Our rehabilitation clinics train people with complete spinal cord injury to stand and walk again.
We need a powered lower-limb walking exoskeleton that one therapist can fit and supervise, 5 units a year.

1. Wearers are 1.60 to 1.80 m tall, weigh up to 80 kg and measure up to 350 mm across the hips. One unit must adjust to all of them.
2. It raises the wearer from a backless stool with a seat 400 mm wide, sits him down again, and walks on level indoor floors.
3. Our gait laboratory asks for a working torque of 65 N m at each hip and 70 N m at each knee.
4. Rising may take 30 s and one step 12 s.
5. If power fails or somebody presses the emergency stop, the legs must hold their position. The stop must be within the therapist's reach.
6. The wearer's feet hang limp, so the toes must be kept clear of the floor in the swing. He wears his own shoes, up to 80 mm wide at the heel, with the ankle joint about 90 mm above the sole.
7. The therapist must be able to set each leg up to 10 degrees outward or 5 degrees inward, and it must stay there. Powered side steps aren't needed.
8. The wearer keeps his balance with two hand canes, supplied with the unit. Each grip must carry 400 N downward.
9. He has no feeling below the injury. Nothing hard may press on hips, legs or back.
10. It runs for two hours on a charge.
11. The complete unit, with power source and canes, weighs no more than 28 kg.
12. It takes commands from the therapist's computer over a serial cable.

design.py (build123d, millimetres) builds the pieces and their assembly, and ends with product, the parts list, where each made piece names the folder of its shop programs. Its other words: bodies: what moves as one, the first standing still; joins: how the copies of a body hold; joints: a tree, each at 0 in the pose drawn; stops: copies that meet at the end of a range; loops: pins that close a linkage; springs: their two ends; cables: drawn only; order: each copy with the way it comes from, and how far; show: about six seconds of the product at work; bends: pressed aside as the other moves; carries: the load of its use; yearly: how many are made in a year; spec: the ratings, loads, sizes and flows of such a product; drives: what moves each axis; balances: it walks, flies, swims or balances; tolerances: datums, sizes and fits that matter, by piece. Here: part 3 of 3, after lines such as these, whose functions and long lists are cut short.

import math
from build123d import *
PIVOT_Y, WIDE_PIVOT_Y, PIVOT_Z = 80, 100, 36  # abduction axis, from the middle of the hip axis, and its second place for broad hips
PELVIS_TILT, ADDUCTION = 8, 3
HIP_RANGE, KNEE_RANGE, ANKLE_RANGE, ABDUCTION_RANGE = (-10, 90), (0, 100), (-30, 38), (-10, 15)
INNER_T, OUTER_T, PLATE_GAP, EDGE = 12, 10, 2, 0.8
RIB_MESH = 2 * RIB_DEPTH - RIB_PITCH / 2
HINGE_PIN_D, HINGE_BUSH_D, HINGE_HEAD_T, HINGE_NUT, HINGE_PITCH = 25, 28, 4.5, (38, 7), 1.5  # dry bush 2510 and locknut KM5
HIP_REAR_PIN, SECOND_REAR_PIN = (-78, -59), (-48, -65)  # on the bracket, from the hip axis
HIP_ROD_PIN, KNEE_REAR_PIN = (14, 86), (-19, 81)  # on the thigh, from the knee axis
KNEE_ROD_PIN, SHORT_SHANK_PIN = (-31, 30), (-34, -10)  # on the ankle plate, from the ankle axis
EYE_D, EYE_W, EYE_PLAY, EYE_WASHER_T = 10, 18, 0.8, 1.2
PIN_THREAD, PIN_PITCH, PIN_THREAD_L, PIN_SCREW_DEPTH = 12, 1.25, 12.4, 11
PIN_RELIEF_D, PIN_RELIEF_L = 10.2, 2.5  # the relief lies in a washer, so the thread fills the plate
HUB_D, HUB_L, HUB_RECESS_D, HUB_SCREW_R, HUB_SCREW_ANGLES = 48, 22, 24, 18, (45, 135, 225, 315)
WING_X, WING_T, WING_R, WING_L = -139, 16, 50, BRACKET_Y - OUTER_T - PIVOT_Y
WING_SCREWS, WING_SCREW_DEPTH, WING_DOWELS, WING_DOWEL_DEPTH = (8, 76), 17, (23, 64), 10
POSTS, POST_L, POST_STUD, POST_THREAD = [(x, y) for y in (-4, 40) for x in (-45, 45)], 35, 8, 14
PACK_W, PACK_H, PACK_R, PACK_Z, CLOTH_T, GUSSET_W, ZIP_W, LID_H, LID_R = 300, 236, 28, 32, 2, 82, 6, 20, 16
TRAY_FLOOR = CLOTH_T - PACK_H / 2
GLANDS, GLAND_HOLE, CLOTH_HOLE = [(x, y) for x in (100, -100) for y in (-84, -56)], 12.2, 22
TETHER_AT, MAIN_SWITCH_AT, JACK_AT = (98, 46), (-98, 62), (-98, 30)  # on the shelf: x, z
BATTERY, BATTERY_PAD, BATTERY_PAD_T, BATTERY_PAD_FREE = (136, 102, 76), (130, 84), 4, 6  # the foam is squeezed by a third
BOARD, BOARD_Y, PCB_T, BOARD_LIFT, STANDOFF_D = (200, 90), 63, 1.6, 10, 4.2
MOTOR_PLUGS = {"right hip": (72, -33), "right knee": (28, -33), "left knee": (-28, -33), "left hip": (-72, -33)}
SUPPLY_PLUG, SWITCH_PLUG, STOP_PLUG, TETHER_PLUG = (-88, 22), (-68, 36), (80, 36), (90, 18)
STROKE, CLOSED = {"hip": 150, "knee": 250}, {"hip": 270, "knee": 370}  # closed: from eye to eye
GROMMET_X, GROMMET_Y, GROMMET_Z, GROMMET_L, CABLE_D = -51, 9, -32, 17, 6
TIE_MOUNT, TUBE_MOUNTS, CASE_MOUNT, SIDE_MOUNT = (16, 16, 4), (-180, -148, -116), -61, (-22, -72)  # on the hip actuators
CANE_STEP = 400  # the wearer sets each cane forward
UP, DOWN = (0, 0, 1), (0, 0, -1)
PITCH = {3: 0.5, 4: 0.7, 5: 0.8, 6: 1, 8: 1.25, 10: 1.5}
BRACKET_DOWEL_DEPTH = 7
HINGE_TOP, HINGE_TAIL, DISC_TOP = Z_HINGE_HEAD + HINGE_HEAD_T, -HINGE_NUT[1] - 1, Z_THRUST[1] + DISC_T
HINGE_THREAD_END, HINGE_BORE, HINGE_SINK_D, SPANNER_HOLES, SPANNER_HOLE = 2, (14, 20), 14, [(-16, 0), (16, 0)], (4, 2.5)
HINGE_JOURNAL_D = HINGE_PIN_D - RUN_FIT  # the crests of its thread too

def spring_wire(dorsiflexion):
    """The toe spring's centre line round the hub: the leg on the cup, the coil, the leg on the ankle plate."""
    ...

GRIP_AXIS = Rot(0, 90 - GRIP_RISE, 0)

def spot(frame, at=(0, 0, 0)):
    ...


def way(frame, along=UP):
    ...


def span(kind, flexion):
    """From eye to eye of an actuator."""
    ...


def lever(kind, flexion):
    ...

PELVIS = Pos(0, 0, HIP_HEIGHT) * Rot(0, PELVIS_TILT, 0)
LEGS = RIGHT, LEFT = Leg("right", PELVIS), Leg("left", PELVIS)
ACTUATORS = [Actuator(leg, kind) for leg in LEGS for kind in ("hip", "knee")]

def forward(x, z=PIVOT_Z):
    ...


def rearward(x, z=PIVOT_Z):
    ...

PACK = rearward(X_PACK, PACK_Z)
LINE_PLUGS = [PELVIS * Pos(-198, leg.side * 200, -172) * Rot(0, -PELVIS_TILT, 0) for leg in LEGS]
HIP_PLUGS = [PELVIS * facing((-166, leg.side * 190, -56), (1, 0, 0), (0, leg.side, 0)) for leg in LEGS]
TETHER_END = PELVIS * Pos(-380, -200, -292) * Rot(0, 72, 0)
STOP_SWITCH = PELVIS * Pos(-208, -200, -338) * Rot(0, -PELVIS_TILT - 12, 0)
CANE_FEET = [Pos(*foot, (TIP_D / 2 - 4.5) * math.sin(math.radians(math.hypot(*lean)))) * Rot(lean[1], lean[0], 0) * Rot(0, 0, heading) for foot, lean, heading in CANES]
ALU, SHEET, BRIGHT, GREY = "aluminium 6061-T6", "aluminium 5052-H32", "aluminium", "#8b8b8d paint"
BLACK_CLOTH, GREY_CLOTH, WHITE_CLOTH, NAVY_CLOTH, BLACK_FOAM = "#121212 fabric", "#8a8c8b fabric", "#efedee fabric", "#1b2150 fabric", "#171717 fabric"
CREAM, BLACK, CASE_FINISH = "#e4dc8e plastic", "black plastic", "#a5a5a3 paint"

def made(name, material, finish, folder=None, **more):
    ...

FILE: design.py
def thread(d, start, end, pitch=None, male=False):
    return {"male": male, "d": d, "pitch": pitch or PITCH[d], "from": list(start), "to": list(end)}

def unit(name, what, material, finish, grams, **more):
    return {name: {"bought": what, "material": material, "finish": finish, "grams": grams, **more}}


def standard(name, what, finish="stainless steel"):
    return {name: {"bought": what, "finish": finish}}


# The same motor and self-locking screw in all four, geared 44 to 1 at the hip and 35 to 1 at the knee. The controller's board cuts each motor at the peak push.
RATED_PUSH, PEAK_PUSH = {"hip": 1500, "knee": 1200}, 2000  # N
ROD_SPEED = {"hip": 8.7, "knee": 11}  # mm/s unloaded, as in a swinging leg; 5.6 and 7 at the rated push
ACTUATOR = {kind: f"linear actuator 12 V 3.3 A, {RATED_PUSH[kind]} N, stroke {STROKE[kind]}, closed {CLOSED[kind]}, self-locking to 2500 N, bushed {EYE_D} mm eyes, with potentiometer, limit switches and thermal cut-out" for kind in STROKE}
ACTUATOR_PARTS = {"case": ("aluminium A380", CASE_FINISH, 370, 370), "motor": ("steel", "zinc steel", 270, 270), "tube": ("aluminium", BRIGHT, 300, 440),
                  "cap": ("acetal (POM)", BLACK, 10, 10), "rod": ("aluminium", BRIGHT, 100, 140)}  # material, finish, grams at hip and knee
STOP = "emergency stop toggle switch 12 V 20 A with flip guard"
PIN_THREADS = [thread(PIN_THREAD, (0, 0, -PIN_RELIEF_L), (0, 0, -PIN_THREAD_L), PIN_PITCH, True)]


def plate_threads(hand, *places):
    return [thread(PIN_THREAD, (hand * x, y, OUTER_T), (hand * x, y, 0), PIN_PITCH) for x, y in places]


# Besides those named for it, the screws of brackets, laps and heel cups get thread lock, and the clamp screws have a nylon patch.
PIECES = {name: piece for entry in [
    *(made(name, ALU, BRIGHT) for name in ("Upper thigh plate", "Shank plate", "Ankle hub", "Ankle bar", "Spacer block", "Back plate", "Rear cross plate")),
    *(made(f"{leg.Name} hip bracket", ALU, BRIGHT, threads=plate_threads(leg.hand, HIP_REAR_PIN, SECOND_REAR_PIN)) for leg in LEGS),
    *(made(f"{leg.Name} lower thigh plate", ALU, BRIGHT, threads=plate_threads(leg.hand, HIP_ROD_PIN, KNEE_REAR_PIN)) for leg in LEGS),
    *(made(f"{leg.Name} ankle plate", ALU, BRIGHT, threads=plate_threads(leg.hand, KNEE_ROD_PIN, SHORT_SHANK_PIN)) for leg in LEGS),
    *(made(name, ALU, GREY) for name in ("Hip wing", "Front cross plate")),
    made("Length clamp", "aluminium 7075-T6", "black paint"), made("Cane tube", ALU, "black paint"), made("Cane lower tube", ALU, BRIGHT),
    *(made(name, SHEET, BRIGHT) for name in ("Right heel cup", "Left heel cup", "Pack tray", "Battery holder")),
    *(made(name, "stainless steel 303", "stainless steel") for name in ("Abduction pin", "Ankle pin")),
    made("Hinge pin", "alloy steel 42CrMo4", "zinc steel", threads=[thread(HINGE_JOURNAL_D, (0, 0, HINGE_TAIL), (0, 0, HINGE_THREAD_END), HINGE_PITCH, True)]),
    *(made(name, "alloy steel 42CrMo4", "zinc steel", threads=PIN_THREADS) for name in ("Rear eye pin", "Rod eye pin")),
    made("Hinge disc", "acetal (POM)", CREAM), *(made(f"{leg.Name} toe spring", "spring steel", "zinc steel") for leg in LEGS),
    *(made(name, "phosphor bronze", "bronze") for name in ("Friction washer", "Ankle washer")),
    *(made(name, "rubber NBR", "black rubber") for name in ("Tread", "Insole")),
    *(made(name, "foam", BLACK_FOAM) for name in ("Hip pad ring", "Hip pad", "Clamp pad", "Knee pad ring", "Knee pad", "Shank pad", "Ankle pad", "Cup lining", "Battery pad")),
    made("Lumbar pad", "foam", GREY_CLOTH), made("Back panel", "fabric", WHITE_CLOTH),
    *(made(name, "fabric", BLACK_CLOTH) for name in ("Thigh strap", "Pack front", "Pack gusset", "Pack lid")),
    made("Right calf strap", "fabric", NAVY_CLOTH, "calf_strap"), made("Left calf strap", "fabric", BLACK_CLOTH, "calf_strap"),
    made("Right shin strap", "fabric", BLACK_CLOTH, "shin_strap"), made("Left shin strap", "fabric", NAVY_CLOTH, "shin_strap"),
    *(made(name, "fabric", "#1f3fae fabric") for name in ("Foot strap", "Buckle strap", "Heel strap")), made("Pull tab", "fabric", "#d9a226 fabric"),
    *(made(name, "fabric", WHITE_CLOTH) for name in ("Torso belt", "Belt closure", "Waist tab", "Shoulder tab", "Plate keeper")),
    *(made(name, "fabric", GREY_CLOTH) for name in ("Shoulder strap", "Right pelvic strap", "Left pelvic strap")),
    made("Controller board", "FR4", "green plastic"), made("Cane head", "PA12", BLACK), made("Filler pad", "foam", BLACK_FOAM),
    unit("Cane grip", "rubber hand grip for a 25 mm core", "rubber", "black rubber", 60), unit("Cane tip", "rubber crutch ferrule for 22 mm tube", "rubber", "#8d8a82 rubber", 55),
    unit("Cane pin", "quick-release pin 6x30 with spring ball", "stainless steel", "stainless steel", 12),
    unit("Grip washer", "shim ring 25x33x1.5", "stainless steel", "stainless steel", 4),
    *(unit(f"{kind.capitalize()} actuator {part}", ACTUATOR[kind], material, finish, grams[k]) for k, kind in enumerate(STROKE) for part, (material, finish, *grams) in ACTUATOR_PARTS.items()),
    unit("Needle thrust bearing", "needle roller thrust bearing AXK 2542, greased", "steel", "steel", 7), unit("Thrust race", "thrust bearing washer AS 2542", "bearing steel 100Cr6", "steel", 7),
    unit("Hinge bush", "PTFE-lined dry bush 25x28x10", "steel", "bronze", 9),
    unit("Hinge nut with thread lock", "bearing locknut KM5 M25x1.5", "steel", "steel", 28, threads=[thread(HINGE_JOURNAL_D, (0, 0, 0), (0, 0, HINGE_NUT[1]), HINGE_PITCH)]),
    unit("Foot buckle", "side-release buckle for 15 mm webbing, adjustable at both ends", "acetal (POM)", "#1f3fae plastic", 4),
    *(unit(name, "sintered bronze bush 16x20x16", "sintered bronze", "bronze", 12) for name in ("Wing bush", "Ankle bush")),
    standard("Abduction lock screw", "ISO4017 M10x25", "zinc steel"), standard("Pin washer", "ISO7089 M12", "zinc steel"), standard("Spring post", "STANDOFF M4x12"),
    unit("Pack post", "hexagon spacer M6x35, 13 across flats, male and female", "aluminium", BRIGHT, 14, threads=[thread(6, (0, 0, 0), (0, 0, -POST_STUD), male=True), thread(6, (0, 0, POST_L), (0, 0, POST_L - POST_THREAD))]),
    unit("Battery", "LiFePO4 battery pack 12.8 V 18 Ah (230 Wh) with BMS protection, fuse and thermistor", "ABS", "#27508c plastic", 1900),
    unit("Pack zip", "coil zip, endless, sewn in", "fabric", "#222222 fabric", 20),
    *(unit(name, "adhesive cable tie mount 16 mm", "PA6", "#ece8dc plastic", 1) for name in ("Bracket tie mount", "Actuator tie mount")), unit("Cable tie", "cable tie 2.5 x 100, cut short", "PA6", "#ece8dc plastic", 0.1),
    unit("Line plug", "keyed in-line plug and socket, 8 ways, 9 A", "PA6", BLACK, 14), unit("Tether plug", "keyed in-line plug, 4 ways, serial link", "PA6", "#b9b6ad plastic", 10),
    unit("Emergency stop switch", STOP, "bakelite", BLACK, 22), unit("Stop switch guard", STOP, "PC", "#1640b4 plastic", 8),
    unit("Eye washer", "wide washer DIN 9021 M5", "stainless steel", "stainless steel", 1.5), unit("Lap washer", "thick washer DIN 7349 M6", "stainless steel", "stainless steel", 4.6),
    unit("Pivot washer", "thick washer DIN 7349 M8", "stainless steel", "stainless steel", 9), unit("Lock washer", "thick washer DIN 7349 M10", "steel", "zinc steel", 12.7),
    standard("Main switch", "SWITCH rocker", BLACK), standard("Charge jack", "JACK 5.5x2.1"), standard("Jack nut", "ISO4035 M8x1"),
    standard("Cable gland", "GLAND M12", BLACK), standard("Gland nut", "ISO4035 M12x1.5"), standard("Board standoff", "STANDOFF M3x10"), standard("Strap rivet", "RIVET 4x8", BRIGHT),
    standard("Spacer dowel", "ISO2338 6x32"), standard("Bracket dowel", "ISO2338 6x16"),
    unit("Stop pin", "grooved pin ISO 8740 10x22", "steel", "steel", 13.4), unit("Ankle stop pin", "grooved pin ISO 8740 6x20", "steel", "steel", 4.4),
    unit("Spring pin", "grooved pin ISO 8740 6x16", "steel", "steel", 3.5),
    standard("Disc screw with thread lock", "ISO10642 M8x16", "blackened steel"), standard("Ankle bar screw with thread lock", "ISO10642 M5x16", "blackened steel"),
    standard("Front plate screw", "ISO10642 M6x16"), standard("Cup screw", "ISO10642 M5x12"), standard("Clamp screw", "ISO4026 M6x10"), standard("Board screw", "ISO7045 M3x6"),
    *(standard(name, "ISO7380 M6x25") for name in ("Back plate screw", "Bracket screw", "Lap screw")), standard("Tray screw", "ISO7380 M6x12"),
    standard("Eye screw with thread lock", "ISO7380 M5x10"), standard("Pivot screw with thread lock", "ISO7380 M8x16"),
] for name, piece in entry.items()}


def copies(name, count, owner=0):
    """The copies of a piece that belong to one leg or actuator."""
    return [f"{name}-{owner * count + k + 1}" for k in range(count)]


def put(names, frame=None, along=UP, travel=40, **more):
    step = {"put": [names] if isinstance(names, str) else list(names), **more}
    return {**step, "from": way(frame, along), "travel": travel} if frame else step


def group(name, *steps):
    return {"group": name, "steps": list(steps)}


def route(body, frame, *points):
    return [[body, spot(frame, at), way(frame, along)] for at, along in points]


def cable(d, finish, *parts):
    return {"d": d, "finish": finish, "through": [point for part in parts for point in part]}


BODIES, JOINS, JOINTS, LOOPS, SPRINGS, DRIVES, END_STOPS, CABLES, ORDER = {"pelvis": []}, [], [], [], [], [], [], [], []
GREY_CABLE = "#9c9f9d rubber"


def add_actuator(n, a):
    case, rod = f"{a.name} actuator", f"{a.name} rod"
    *fixed, moving = (f"{a.kind.capitalize()} actuator {part}-{n + 1}" for part in ACTUATOR_PARTS)
    carrier, driven = (f"{a.leg.name} {part}" for part in (("hip", "thigh") if a.kind == "hip" else ("thigh", "shank")))
    mounts, ties = (copies(name, count, n) if a.kind == "hip" else [] for name, count in (("Actuator tie mount", 5), ("Cable tie", 4)))
    BODIES[case], BODIES[rod] = [*fixed, *mounts, *ties], [moving]
    JOINS.extend([*([c, mount, "tie"] for c, mount in zip(ties, mounts)), *([c, fixed[2 if k < len(TUBE_MOUNTS) else 0], "glue"] for k, c in enumerate(mounts))])
    across, arm, (least, most) = way(a.case, (0, 1, 0)), lever(a.kind, a.flexion), sorted(span(a.kind, end) - span(a.kind, a.flexion) for end in a.range)
    JOINTS.extend([{"name": f"{a.name} swing", "type": "turn-slide", "on": carrier, "moves": case, "at": spot(a.case), "axis": across, "range": {"slide": [-EYE_PLAY / 2, EYE_PLAY / 2]}},  # the eye floats on its pin
                   {"name": f"{a.name} stroke", "type": "slide", "on": case, "moves": rod, "at": spot(a.cap), "axis": way(a.case, DOWN), "range": [round(least - 0.2, 1), round(most + 0.2, 1)]}])
    LOOPS.append({"between": [rod, driven], "at": spot(a.eye), "axis": across})
    rated_arm = min(lever(a.kind, end) for end in a.range) if a.kind == "hip" else arm
    DRIVES.append({"joint": a.name, "by": [fixed[2], moving], "rated": round(RATED_PUSH[a.kind] * rated_arm / 1000), "peak": round(PEAK_PUSH * rated_arm / 1000),
                   "speed": round(math.degrees(ROD_SPEED[a.kind] / arm), 1)})
    return [put([*fixed, moving], a.leg.bracket, travel=60),
            *([put([*mounts[:3], mounts[4]], a.case, (1, 0, 0), 10), put(mounts[3], a.leg.bracket, travel=10), put(ties, in_place="tied")] if mounts else [])]


def add_leg(n, leg):
    one = lambda name: f"{name}-{n + 1}"
    some = lambda name, count: copies(name, count, n)
    own = lambda name: f"{leg.Name} {name}-1"
    hinge = lambda k: [some(name, 2)[k] for name in ("Hinge pin", "Hinge nut with thread lock", "Hinge disc", "Disc screw with thread lock")]
    races, cages = (lambda k: copies("Thrust race", 4, 2 * n + k)), (lambda k: copies("Needle thrust bearing", 2, 2 * n + k))
    with_pin, with_bush = (lambda k: [*hinge(k), *races(k)[::3], *cages(k)]), (lambda k: [bushes[k], *races(k)[1:3]])
    eye = lambda k: [some("Eye washer", 4)[k], some("Eye screw with thread lock", 4)[k]]
    hip, thigh, shank_body, foot = (f"{leg.name} {part}" for part in ("hip", "thigh", "shank", "foot"))
    clamps, clamp_screws, clamp_pads, stop_pins, bushes = some("Length clamp", 3), some("Clamp screw", 6), some("Clamp pad", 3), some("Stop pin", 4), some("Hinge bush", 2)
    rear_pins, rod_pins, friction, seats = some("Rear eye pin", 2), some("Rod eye pin", 2), some("Friction washer", 2), some("Pin washer", 4)
    tabs = ["Pull tab-1"] if leg is RIGHT else []
    BODIES[hip] = [*map(one, ("Hip wing", "Wing bush", "Lock washer", "Abduction lock screw")), own("hip bracket"), *some("Bracket screw", 2), *friction, *some("Bracket dowel", 2), *some("Bracket tie mount", 4),
                   *with_bush(0), *stop_pins[:2], rear_pins[0], seats[0], *eye(0)]
    BODIES[thigh] = [*map(one, ("Upper thigh plate", "Thigh strap", "Hip pad ring", "Hip pad")), own("lower thigh plate"), *with_pin(0), *clamps[:2], *clamp_screws[:4], *clamp_pads[:2],
                     *with_bush(1), *stop_pins[2:], rod_pins[0], rear_pins[1], *seats[1:3], *eye(1), *eye(2)]
    BODIES[shank_body] = [*map(one, ("Shank plate", "Ankle pin", "Ankle bar", "Spring pin", "Lap washer", "Lap screw", "Knee pad ring", "Knee pad", "Shank pad", "Filler pad", "Ankle pad")), *map(own, ("ankle plate", "calf strap", "shin strap")),
                          *with_pin(1), clamps[2], *clamp_screws[4:], clamp_pads[2], *some("Ankle bar screw with thread lock", 3), rod_pins[1], seats[3], *eye(3), *tabs]
    BODIES[foot] = [*map(one, ("Ankle hub", "Ankle bush", "Ankle washer", "Spring post", "Tread", "Insole", "Cup lining", "Heel strap", "Foot strap", "Buckle strap", "Foot buckle")), own("heel cup"), own("toe spring"),
                    *some("Ankle stop pin", 2), *some("Cup screw", 4), *some("Strap rivet", 2)]
    JOINS.extend([[one("Wing bush"), one("Hip wing"), "press"], [one("Ankle bush"), one("Ankle hub"), "press"], [bushes[0], own("hip bracket"), "press"], [bushes[1], own("lower thigh plate"), "press"],
                  *([c, own("hip bracket" if k < 2 else "lower thigh plate"), "press"] for k, c in enumerate(stop_pins)), *([c, one("Ankle hub"), "press"] for c in some("Ankle stop pin", 2)),
                  [one("Spring pin"), own("ankle plate"), "press"], [one("Spring post"), own("heel cup"), "press"],
                  # both instep straps are stitched to the heel strap at its rivet holes, and are wound round the buckle's bars
                  *(join for strap in ("Buckle strap", "Foot strap") for join in ([one(strap), one("Heel strap"), "sew"], [one(strap), one("Foot buckle"), "tie"])),
                  *([c, one("Hip wing"), "press"] for c in some("Bracket dowel", 2)), *([c, own("hip bracket"), "glue"] for c in some("Bracket tie mount", 4)),
                  *([one(name), own("heel cup"), "glue"] for name in ("Tread", "Insole", "Cup lining")), [one("Knee pad"), one("Knee pad ring"), "glue"], [one("Hip pad"), one("Hip pad ring"), "glue"],
                  # pads and straps cling to hook tape that is glued to the frame, and peel off by hand
                  [one("Hip pad ring"), one("Upper thigh plate"), "glue"], *([one(name), one("Shank plate"), "glue"] for name in ("Knee pad ring", "Shank pad", "Filler pad")), [one("Ankle pad"), own("ankle plate"), "glue"],
                  *([*pair, "glue"] for pair in zip(clamp_pads, clamps)),
                  *([one("Thigh strap"), c, "glue"] for c in clamps[:2]), [own("calf strap"), one("Shank plate"), "glue"], [own("shin strap"), clamps[2], "glue"], *([c, own("calf strap"), "sew"] for c in tabs)])
    flexion, raised = way(leg.bracket, (0, 0, leg.hand)), {f"{leg.name} hip": round(55 - leg.hip_flexion), f"{leg.name} knee": round(75 - leg.knee_flexion)}
    ranges = {name: [round(end - pose, 2) for end in ends] for name, ends, pose in (
        ("abduction", ABDUCTION_RANGE, -ADDUCTION), ("hip", HIP_RANGE, leg.hip_flexion), ("knee", KNEE_RANGE, leg.knee_flexion), ("ankle", ANKLE_RANGE, leg.dorsiflexion))}
    # Abduction and ankle move with the foot off the floor. The lock screw, at 20 N m, holds 150 N m of abduction by friction.
    JOINTS.extend([{"name": f"{leg.name} abduction", "type": "hinge", "on": "pelvis", "moves": hip, "at": spot(leg.wing), "axis": way(leg.wing), "range": ranges["abduction"], "holds_by": [friction[0], "Rear cross plate-1"], "after": raised},
                   {"name": f"{leg.name} hip", "type": "hinge", "on": hip, "moves": thigh, "at": spot(leg.stops[0]), "axis": flexion, "range": ranges["hip"]},
                   {"name": f"{leg.name} knee", "type": "hinge", "on": thigh, "moves": shank_body, "at": spot(leg.stops[1]), "axis": [-v for v in flexion], "range": ranges["knee"]},
                   {"name": f"{leg.name} ankle", "type": "hinge", "on": shank_body, "moves": foot, "at": spot(leg.hub, (0, 0, HUB_L)), "axis": flexion, "range": ranges["ankle"], "holds_by": "load", "after": raised}])
    END_STOPS.extend({"joint": f"{leg.name} {name}", "at": end, "between": pair} for name, pair in (
        ("abduction", [one("Abduction lock screw"), "Rear cross plate-1"]), ("ankle", [some("Ankle stop pin", 2)[0], own("ankle plate")])) for end in ranges[name])
    on_cup, _, on_plate = spring_wire(leg.dorsiflexion)
    SPRINGS.append({"copy": own("toe spring"), **{end: [body, spot(leg.cup, (leg.hand * tip.X, tip.Y, tip.Z))] for end, body, tip in (("from", foot, on_cup @ 0), ("to", shank_body, on_plate @ 1))}})
    f, lift = leg.bracket, RIB_MESH + 0.2

    def lap(link, sleeves, screws, inner):
        """The sleeves slide on to the outer plate, the inner plate slides in over its ribs, and the set screws press it into mesh."""
        return [*(put(c, link, (0, 1, 0), 70) for c in sleeves[::-1]), put(inner, path=[[lift * v for v in way(link, DOWN)], [80 * v for v in way(link, (0, 1, 0))]]), put(screws, link, DOWN, 20)]

    def close_hinge(k, link, pads):
        """The pin goes through the outer plate and both bearings; the link and the nut follow from inside. The nut is set to 15 N m."""
        (pin, nut, disc, screw), (first, second, third, fourth), (inner, outer) = hinge(k), races(k), cages(k)
        return [*(put(c, f, travel=15) for c in (third, outer, fourth)), put(pin, f, travel=50), *(put(c, f, DOWN, 30) for c in (second, inner, first)), put(f"@{link}", f, DOWN), put(nut, f, DOWN, 15),
                put(disc, f, travel=20), put(screw, f, travel=20), *(put(one(name), f, DOWN, 20) for name in pads)]

    return [
        group(f"{foot} straps", put(one("Buckle strap")), {"put": [one("Foot buckle")], "along": one("Buckle strap")}, put(one("Foot strap"), in_place="threaded"), put(one("Heel strap"), leg.heel, (1, 0, 0), 60)),
        group(foot, put(one("Ankle hub")), put(one("Ankle bush"), f, travel=20), put(some("Ankle stop pin", 2), f, travel=20), put(one("Ankle washer"), f, travel=15), put(one("Ankle pin"), f, DOWN),
              put(own("heel cup"), f, DOWN, 30), put([*some("Cup screw", 4), one("Spring post")], f, DOWN, 20), put(one("Tread"), leg.sole, travel=10), put(one("Insole"), leg.sole, DOWN, 130),
              put(f"@{foot} straps", leg.sole, DOWN, 130), put(some("Strap rivet", 2)[0], f, travel=15), put(some("Strap rivet", 2)[1], f, DOWN, 15), put(one("Cup lining"), f, DOWN, 20), put(own("toe spring"), f)),
        group(shank_body, put(own("ankle plate")), put(one("Spring pin"), f, DOWN, 15), put(seats[3], f, travel=10), put(rod_pins[1], f, travel=20), *lap(leg.shank, clamps[2:], clamp_screws[4:], one("Shank plate")),
              put(one("Lap washer"), f, DOWN, 15), put(one("Lap screw"), f, DOWN, 30), put([one("Ankle pad"), one("Shank pad"), clamp_pads[2]], f, DOWN), put(one("Filler pad"), f, DOWN),
              put(f"@{foot}", f, DOWN), put(one("Ankle bar"), f, travel=60), put(some("Ankle bar screw with thread lock", 3), f, travel=60)),
        group(thigh, put(own("lower thigh plate")), put([bushes[1], *stop_pins[2:], *seats[1:3]], f, travel=30), put([rod_pins[0], rear_pins[1]], f, travel=30),
              *lap(leg.thigh, clamps[:2], clamp_screws[:4], one("Upper thigh plate")), put(clamp_pads[:2], f, DOWN, 20)),
        group(hip, put(own("hip bracket")), put([bushes[0], *stop_pins[:2], seats[0]], f, travel=30), put(rear_pins[0], f, travel=30),
              *close_hinge(0, thigh, ("Hip pad ring", "Hip pad")), *close_hinge(1, shank_body, ("Knee pad ring", "Knee pad"))),
        put(some("Bracket dowel", 2), f, travel=20), put(f"@{hip}", f, travel=60), put(some("Bracket screw", 2), f, travel=70), put(some("Bracket tie mount", 4), f, travel=60),
        *(step for k in (1, 0) for step in (*add_actuator(n, ACTUATORS[2 * n + k]), put([eye(2 * k)[0], eye(2 * k + 1)[0]], f, travel=20), put([eye(2 * k)[1], eye(2 * k + 1)[1]], f, travel=20))),
        *(put(c, in_place="wound") for c in (one("Thigh strap"), own("calf strap"), own("shin strap"))), *(put(c, in_place="tied") for c in tabs)]


FRONT, REAR = forward(0), rearward(0)
ORDER += [put("Rear cross plate-1"), put(copies("Spacer dowel", 2), FRONT), put("Spacer block-1", FRONT), put("Back plate-1", REAR), put(copies("Back plate screw", 4), REAR), put(copies("Pack post", 4), REAR),
          put(["Friction washer-1", "Friction washer-3"], FRONT), put(copies("Hip wing", 2), FRONT), put(copies("Wing bush", 2), FRONT), put(["Friction washer-2", "Friction washer-4"], FRONT),
          put("Front cross plate-1", FRONT), put(copies("Front plate screw", 4), FRONT), put(copies("Abduction pin", 2), FRONT), put([*copies("Pivot washer", 2), *copies("Lock washer", 2)], REAR, travel=60),
          put([*copies("Pivot screw with thread lock", 2), *copies("Abduction lock screw", 2)], REAR, travel=70), put("Lumbar pad-1", FRONT)]
for n, leg in enumerate(LEGS):
    ORDER += add_leg(n, leg)
BELOW = (0, -1, 0)
ORDER += [group("tray", put("Pack tray-1"), put(copies("Board standoff", 6), FRONT), put(copies("Cable gland", 4), FRONT), put(copies("Gland nut", 4), REAR, travel=100),
                put(["Cable gland-5", "Main switch-1", "Charge jack-1"], PACK, BELOW), put(["Gland nut-5", "Jack nut-1"], PACK, (0, 1, 0), 230), put("Battery pad-1", REAR, travel=100), put("Battery-1", REAR, travel=100)),
          put("Pack front-1", REAR), put("@tray", REAR), put("Battery holder-1", REAR, travel=100), put(copies("Tray screw", 4), REAR, travel=110), put("Controller board-1", REAR, travel=100), put(copies("Board screw", 6), REAR, travel=100),
          put("Pack gusset-1", in_place="wound"), put("Pack zip-1", REAR), put("Pack lid-1", REAR),
          put("Back panel-1", FRONT, travel=60), put(copies("Plate keeper", 2), REAR), put("Torso belt-1", in_place="wound"), put("Belt closure-1", FRONT),
          put(copies("Shoulder strap", 2), in_place="threaded"), put(copies("Shoulder tab", 2), in_place="tied"),
          put(["Right pelvic strap-1", "Left pelvic strap-1"], in_place="wound"), put(copies("Waist tab", 2), in_place="tied"),
          put([*copies("Line plug", 4), "Tether plug-1"], REAR, travel=200), put(["Emergency stop switch-1", "Stop switch guard-1"], REAR, travel=200)]
for n, f in enumerate(CANE_FEET, 1):
    ORDER += [group(f"cane {n}", put(f"Cane tube-{n}"), put(f"Cane lower tube-{n}", f, DOWN, 260), put(f"Cane pin-{n}", f, (0, -1, 0), 50), put(f"Cane tip-{n}", f, DOWN, 60), put(f"Cane head-{n}", f, travel=80),
                    put(f"Grip washer-{n}", f * GRIP_AXIS, travel=160), put(f"Cane grip-{n}", f * GRIP_AXIS, travel=160)), put(f"@cane {n}", FRONT, travel=100)]
    name = f"{LEGS[n - 1].name} cane"
    BODIES[name] = [f"Cane {part}-{n}" for part in ("tube", "lower tube", "pin", "tip", "head", "grip")] + [f"Grip washer-{n}"]
    JOINTS.append({"name": name, "type": "slide", "on": "pelvis", "moves": name, "at": spot(f), "axis": [1, 0, 0], "range": [0, CANE_STEP], "loose": True})  # a free cane in the wearer's hand
    JOINS += [[f"Cane tip-{n}", f"Cane lower tube-{n}", "press"], [f"Cane pin-{n}", f"Cane tube-{n}", "snap"], [f"Cane pin-{n}", f"Cane lower tube-{n}", "snap"], [f"Cane head-{n}", f"Cane tube-{n}", "glue"], [f"Cane grip-{n}", f"Cane head-{n}", "press"]]
# Lumbar pad and back panel cling to hook tape on the frame, and the pelvic straps close on the belt by hook and loop
JOINS += [*([c, "Rear cross plate-1", "press"] for c in copies("Spacer dowel", 2)), ["Lumbar pad-1", "Front cross plate-1", "glue"], ["Back panel-1", "Back plate-1", "glue"], ["Torso belt-1", "Back panel-1", "sew"],
          ["Belt closure-1", "Torso belt-1", "sew"],
          *(join for n, leg in enumerate(LEGS, 1) for join in ([f"Shoulder strap-{n}", "Back panel-1", "sew"], [f"Shoulder tab-{n}", f"Shoulder strap-{n}", "sew"], [f"{leg.Name} pelvic strap-1", "Pack front-1", "sew"],
                                                               [f"{leg.Name} pelvic strap-1", "Torso belt-1", "sew"], [f"Waist tab-{n}", f"{leg.Name} pelvic strap-1", "sew"])),
          ["Pack gusset-1", "Pack front-1", "sew"], ["Pack zip-1", "Pack gusset-1", "sew"], ["Pack lid-1", "Pack zip-1", "sew"], *([c, "Pack tray-1", "press"] for c in copies("Board standoff", 6)),
          ["Pack front-1", "Pack tray-1", "glue"], *([c, "Back panel-1", "sew"] for c in copies("Plate keeper", 2)), ["Battery pad-1", "Pack tray-1", "glue"], ["Main switch-1", "Pack tray-1", "snap"]]
BODIES["stop switch"] = ["Emergency stop switch-1", "Stop switch guard-1"]
JOINTS.append({"name": "stop switch", "type": "ball", "on": "pelvis", "moves": "stop switch", "at": spot(STOP_SWITCH), "axis": way(STOP_SWITCH), "range": [-20, 20], "slack": True})  # it dangles on its two leads
BENDS = [[f"{leg.Name} pelvic strap-1", f"Hip wing-{n}"] for n, leg in enumerate(LEGS, 1)]


def add_leg_cables(n, leg):
    s, hip, knee, plug, hip_plug = leg.side, ACTUATORS[2 * n], ACTUATORS[2 * n + 1], LINE_PLUGS[n], HIP_PLUGS[n]
    outlet = lambda a: route(f"{a.name} actuator", a.case, *(((x, GROMMET_Y, GROMMET_Z), (-1, 0, 0)) for x in (GROMMET_X, GROMMET_X - GROMMET_L - 1)))

    def into_pack(gland, name, lane):
        (x, y), (to_x, to_y) = GLANDS[gland], MOTOR_PLUGS[name]
        return route("pelvis", PACK, ((x, y, -21), UP), ((x, y, 10), UP), ((x + s * lane, y + 28, 46), (0, 1, 0)), ((x + s * lane, -4, 56), (0, 1, 0)),
                     (((x + to_x) / 2, 26, 62), (s, 0.3, 0)), ((to_x, to_y + BOARD_Y, 36), DOWN), ((to_x, to_y + BOARD_Y, CLOTH_T + BOARD_LIFT + PCB_T + 1), DOWN))

    *up_tube, on_case = (route(f"{hip.name} actuator", f, ((0, 0, TIE_MOUNT[2] + CABLE_D / 2), (-1, 0, 0))) for f in hip.ties)
    by_hip = lambda *points: route(f"{hip.name} actuator", hip.case, *points)
    # The knee cable's loop is wide enough for a seated wearer to straighten the knee
    # The hip cable has a loop behind its actuator for sitting with the legs apart
    CABLES.extend([
        cable(6, GREY_CABLE, outlet(knee), by_hip(((-170, s * 8, -210), (-0.4, s * 0.1, 1)), ((-144, s * 20, -168), (1, s * 0.1, 0)), ((-12, s * 22, -226), (1, 0, 0)), ((24, s * 20, -212), (0.5, -s * 0.7, 0.7))), *up_tube,
              by_hip(((28, s * 13, -96), (-0.3, s, 0.7)), ((12, s * 25, -84), (-1, s * 0.2, 0.4))), on_case, by_hip(((-84, s * 4, -56), (-1, -s * 0.5, 1.4))), route("pelvis", plug, ((-6, 0, 0), DOWN))),
        cable(6, GREY_CABLE, route("pelvis", plug, ((7, 0, 0), UP)), route("pelvis", PELVIS, ((-218, s * 200, -126), (-0.8, 0, 0.6)), ((-285, s * 200, -92), (-0.8, 0, 0.5)), ((-312, s * 200, -52), (0.2, 0, 1)), ((-268, s * 200, -12), (1, 0, 0.35)),
                                                                             ((-200, s * 196, -1), (1, 0, -0.05)), ((-162, s * 160, -16), (0.1, -s, -0.2)), ((-161, s * 120, -24), (0, -s, 0))), into_pack(2 * n + 1, knee.name, 10)),
        cable(6, GREY_CABLE, outlet(hip), route("pelvis", PELVIS, ((-180, s * 240, -140), (-1, 0, 0.4)), ((-220, s * 240, -82), UP), ((-194, s * 236, -54), (1, -s * 0.3, 0))),
              route("pelvis", hip_plug, ((0, 0, 0), DOWN))),
        cable(6, GREY_CABLE, route("pelvis", hip_plug, ((0, 0, -34), DOWN)), route("pelvis", PELVIS, ((-156, s * 122, -54), (0, -s, 0))), into_pack(2 * n, hip.name, -8))])


for n, leg in enumerate(LEGS):
    add_leg_cables(n, leg)
CABLES += [cable(2.4, colour, route("pelvis", LINE_PLUGS[0], ((-8 + dx, 0, -34), (-0.3, 0, -1)), ((-22 + dx, 0, -115), DOWN)), route("stop switch", STOP_SWITCH, ((x, 0, 8), DOWN), ((x, 0, 0), DOWN)))
           for colour, dx, x in (("#e8683c rubber", 2.6, -5), ("#7d3f78 rubber", 0, 5))]


def in_pack(*points):
    return route("pelvis", PACK, *points)


def on_board(plug, dx=0):
    return [((plug[0] + dx, plug[1] + BOARD_Y, z), DOWN) for z in (34, CLOTH_T + BOARD_LIFT + PCB_T + 1)]


ABOVE, TO_LEFT, BATTERY_SIDE = (0, 1, 0), (-1, 0, 0), -BATTERY[0] / 2
SWITCH_TABS = [(MAIN_SWITCH_AT[0] + dx, TRAY_FLOOR + 16, MAIN_SWITCH_AT[1]) for dx in (3.5, -3.5)]
TETHER_RUN = route("pelvis", PELVIS, ((-240, -150, -126), (0, -1, 0)), ((-268, -200, -168), (-0.5, 0, -1)), ((-322, -200, -258), (-0.8, 0, -0.8)))
CABLES += [*(cable(3.6, colour, in_pack(((BATTERY_SIDE, y, 74), TO_LEFT), ((-88 + dx, -20, 74), ABOVE), ((-88 + dx, 60, 62), ABOVE), *on_board(SUPPLY_PLUG, dx)))
             for colour, y, dx in (("red rubber", -52, 3.6), ("black rubber", -64, -3.6))),
           *(cable(1.8, "red rubber", in_pack((tab, ABOVE), ((-104 + dx, -30, 72), ABOVE), ((-76 + dx, 70, 72), (0.3, 1, 0)), *on_board(SWITCH_PLUG, dx))) for tab, dx in zip(SWITCH_TABS, (1.25, -1.25))),
           cable(3.5, "black rubber", in_pack(((BATTERY_SIDE, -76, 20), TO_LEFT), ((JACK_AT[0], TRAY_FLOOR + 12, JACK_AT[1]), BELOW))),
           cable(3, "#e8683c rubber", in_pack(*[(at, UP) for at, _ in on_board(MOTOR_PLUGS["right knee"], -4.5)[::-1]], ((50, 64, 54), (1, 1.3, 0)), *on_board(STOP_PLUG))),
           cable(6, GREY_CABLE, in_pack(*[(at, UP) for at, _ in on_board(TETHER_PLUG)[::-1]], ((108, 40, 68), BELOW), ((108, -50, 64), BELOW),
                                                                   *(((TETHER_AT[0], TRAY_FLOOR + y, TETHER_AT[1]), BELOW) for y in (12, -24))), TETHER_RUN, route("pelvis", TETHER_END, ((0, 0, 0), DOWN))),
           cable(14, "#b9b2a4 rubber", TETHER_RUN, route("pelvis", TETHER_END, ((0, 0, 8), DOWN)))]  # spiral wrap on the tether


def leg_at(leg, lean, knee, toe_up=0, abduction=0):
    """The joint moves for a thigh so far forward of plumb, a knee so far bent and a sole so far from level."""
    angles = {"hip": lean + PELVIS_TILT - leg.hip_flexion, "knee": knee - leg.knee_flexion, "ankle": knee - lean + toe_up - leg.dorsiflexion, "abduction": abduction}
    return {f"{leg.name} {joint}": round(angle, 1) for joint, angle in angles.items()}


# The standing knee stays at 8 degrees, 30 mm off the line from hip to ankle: wearer and frame ask 31 N m there, 1020 N of the rod.
STANDING_KNEE = 8
SWING = [(2, 36, -18, 2), (26, 56, -6, 5), (26, 32, 4, 2), (14, STANDING_KNEE)]  # 11.5 s on the machine; a thigh at 28 degrees would take 12.2 s
STANCE = [(lean, STANDING_KNEE) for lean in (9, 4, -1, -6)]
SHOW = [{"move": {"right cane": CANE_STEP * 0.7, **leg_at(LEFT, *SWING[-1]), **leg_at(RIGHT, *STANCE[-1])}, "seconds": 1},
        *({"move": {**leg_at(RIGHT, *swing), **leg_at(LEFT, *stance), "left cane": 0}, "seconds": 0.6, "steady": True} for swing, stance in zip(SWING, STANCE)),
        *({"move": {**leg_at(LEFT, *swing), **leg_at(RIGHT, *stance), "left cane": lead, "right cane": CANE_STEP * 0.7 - lead}, "seconds": 0.6, "steady": True} for swing, stance, lead in zip(SWING, STANCE, (40, 110, 190, 280))),
        {"move": {**leg_at(LEFT, *STANCE[1]), **leg_at(RIGHT, *STANCE[1]), "left cane": 0}, "seconds": 0.6}]


def dowel_holes(*places):
    return {"features": [{"at": list(at), "size": "H7", "position": 0.02} for at in places]}


TOLERANCES = {"Hip wing": dowel_holes(*((WING_L - WING_DOWEL_DEPTH / 2, z - PIVOT_Z, WING_T / 2) for z in WING_DOWELS)),
              **{f"{leg.Name} hip bracket": dowel_holes(*((leg.hand * WING_X, y, BRACKET_DOWEL_DEPTH / 2) for y in WING_DOWELS)) for leg in LEGS},
              "together": [["Spacer block", f"{side} cross plate"] for side in ("Front", "Rear")]}

product = {
    "name": "Lower-limb walking exoskeleton",
    "yearly": 5,
    "pieces": PIECES,
    "bodies": BODIES,
    "joins": JOINS,
    "joints": JOINTS,
    "stops": END_STOPS,
    "loops": LOOPS,
    "springs": SPRINGS,
    "bends": BENDS,
    "tolerances": TOLERANCES,
    "drives": DRIVES,
    # Rails: 12.8 V from the LiFePO4 pack (BMS 30 A), in 2.5 mm2 to plug J1 and the 25 A fuse of the controller board; the charge jack goes to the BMS.
    #   A 1 A fuse and the main switch (plug J8) feed the step-down module U1 (logic rail 5 V, 1 A) and, through the emergency stop switch, the coil of K1.
    #   Motor rail 12.8 V, 19.7 A at most, behind the 30 A contactor K1: neither switch carries it.
    # Each of the four actuators (3.3 A rated; peak 4.35 A at the hip, 5.5 A at the knee): its own H-bridge of four MOSFETs with two gate drivers, a current shunt and a comparator that
    #   shuts the drivers off at that peak without the firmware, one of the plugs J3 to J6, and a grey 6 mm cable through a line plug to the grommet of its gear case.
    #   The same cable brings its potentiometer (5 V, wiper, ground) to an analogue input. Each cable has a loop at its actuator for the whole range of the joints.
    #   The controller ends each move by the potentiometer, which is zeroed on the stop pins after the laps are set. The pins stand 2 degrees beyond the range
    #   and bear the peak push; each actuator's own limit switches end its stroke. The actuators lock themselves, but only to 2500 N: the power-off brakes for a deep crouch on one leg are still missing.
    # Emergency stop switch: two leads to the right line plug, on in the right knee's cable to J2. Tether: serial link from J7 to the therapist's computer.
    "cables": CABLES,
    "order": ORDER,
    "balances": True,  # it walks; the wearer keeps the balance with the canes
    "show": SHOW,
    "carries": [{"on": ["Insole-1", "Insole-2"], "newtons": 800}],  # a wearer of 80 kg
    "spec": {"grams": 25000, "volts": 12.8, "watts": 80, "run_hours": 2,
             "loads": [{"joint": "right knee", "newton_metres": 70}, {"joint": "right hip", "newton_metres": 65}, {"on": "Cane grip-1", "newtons": 400, "way": [0, 0, -1]}]},
}
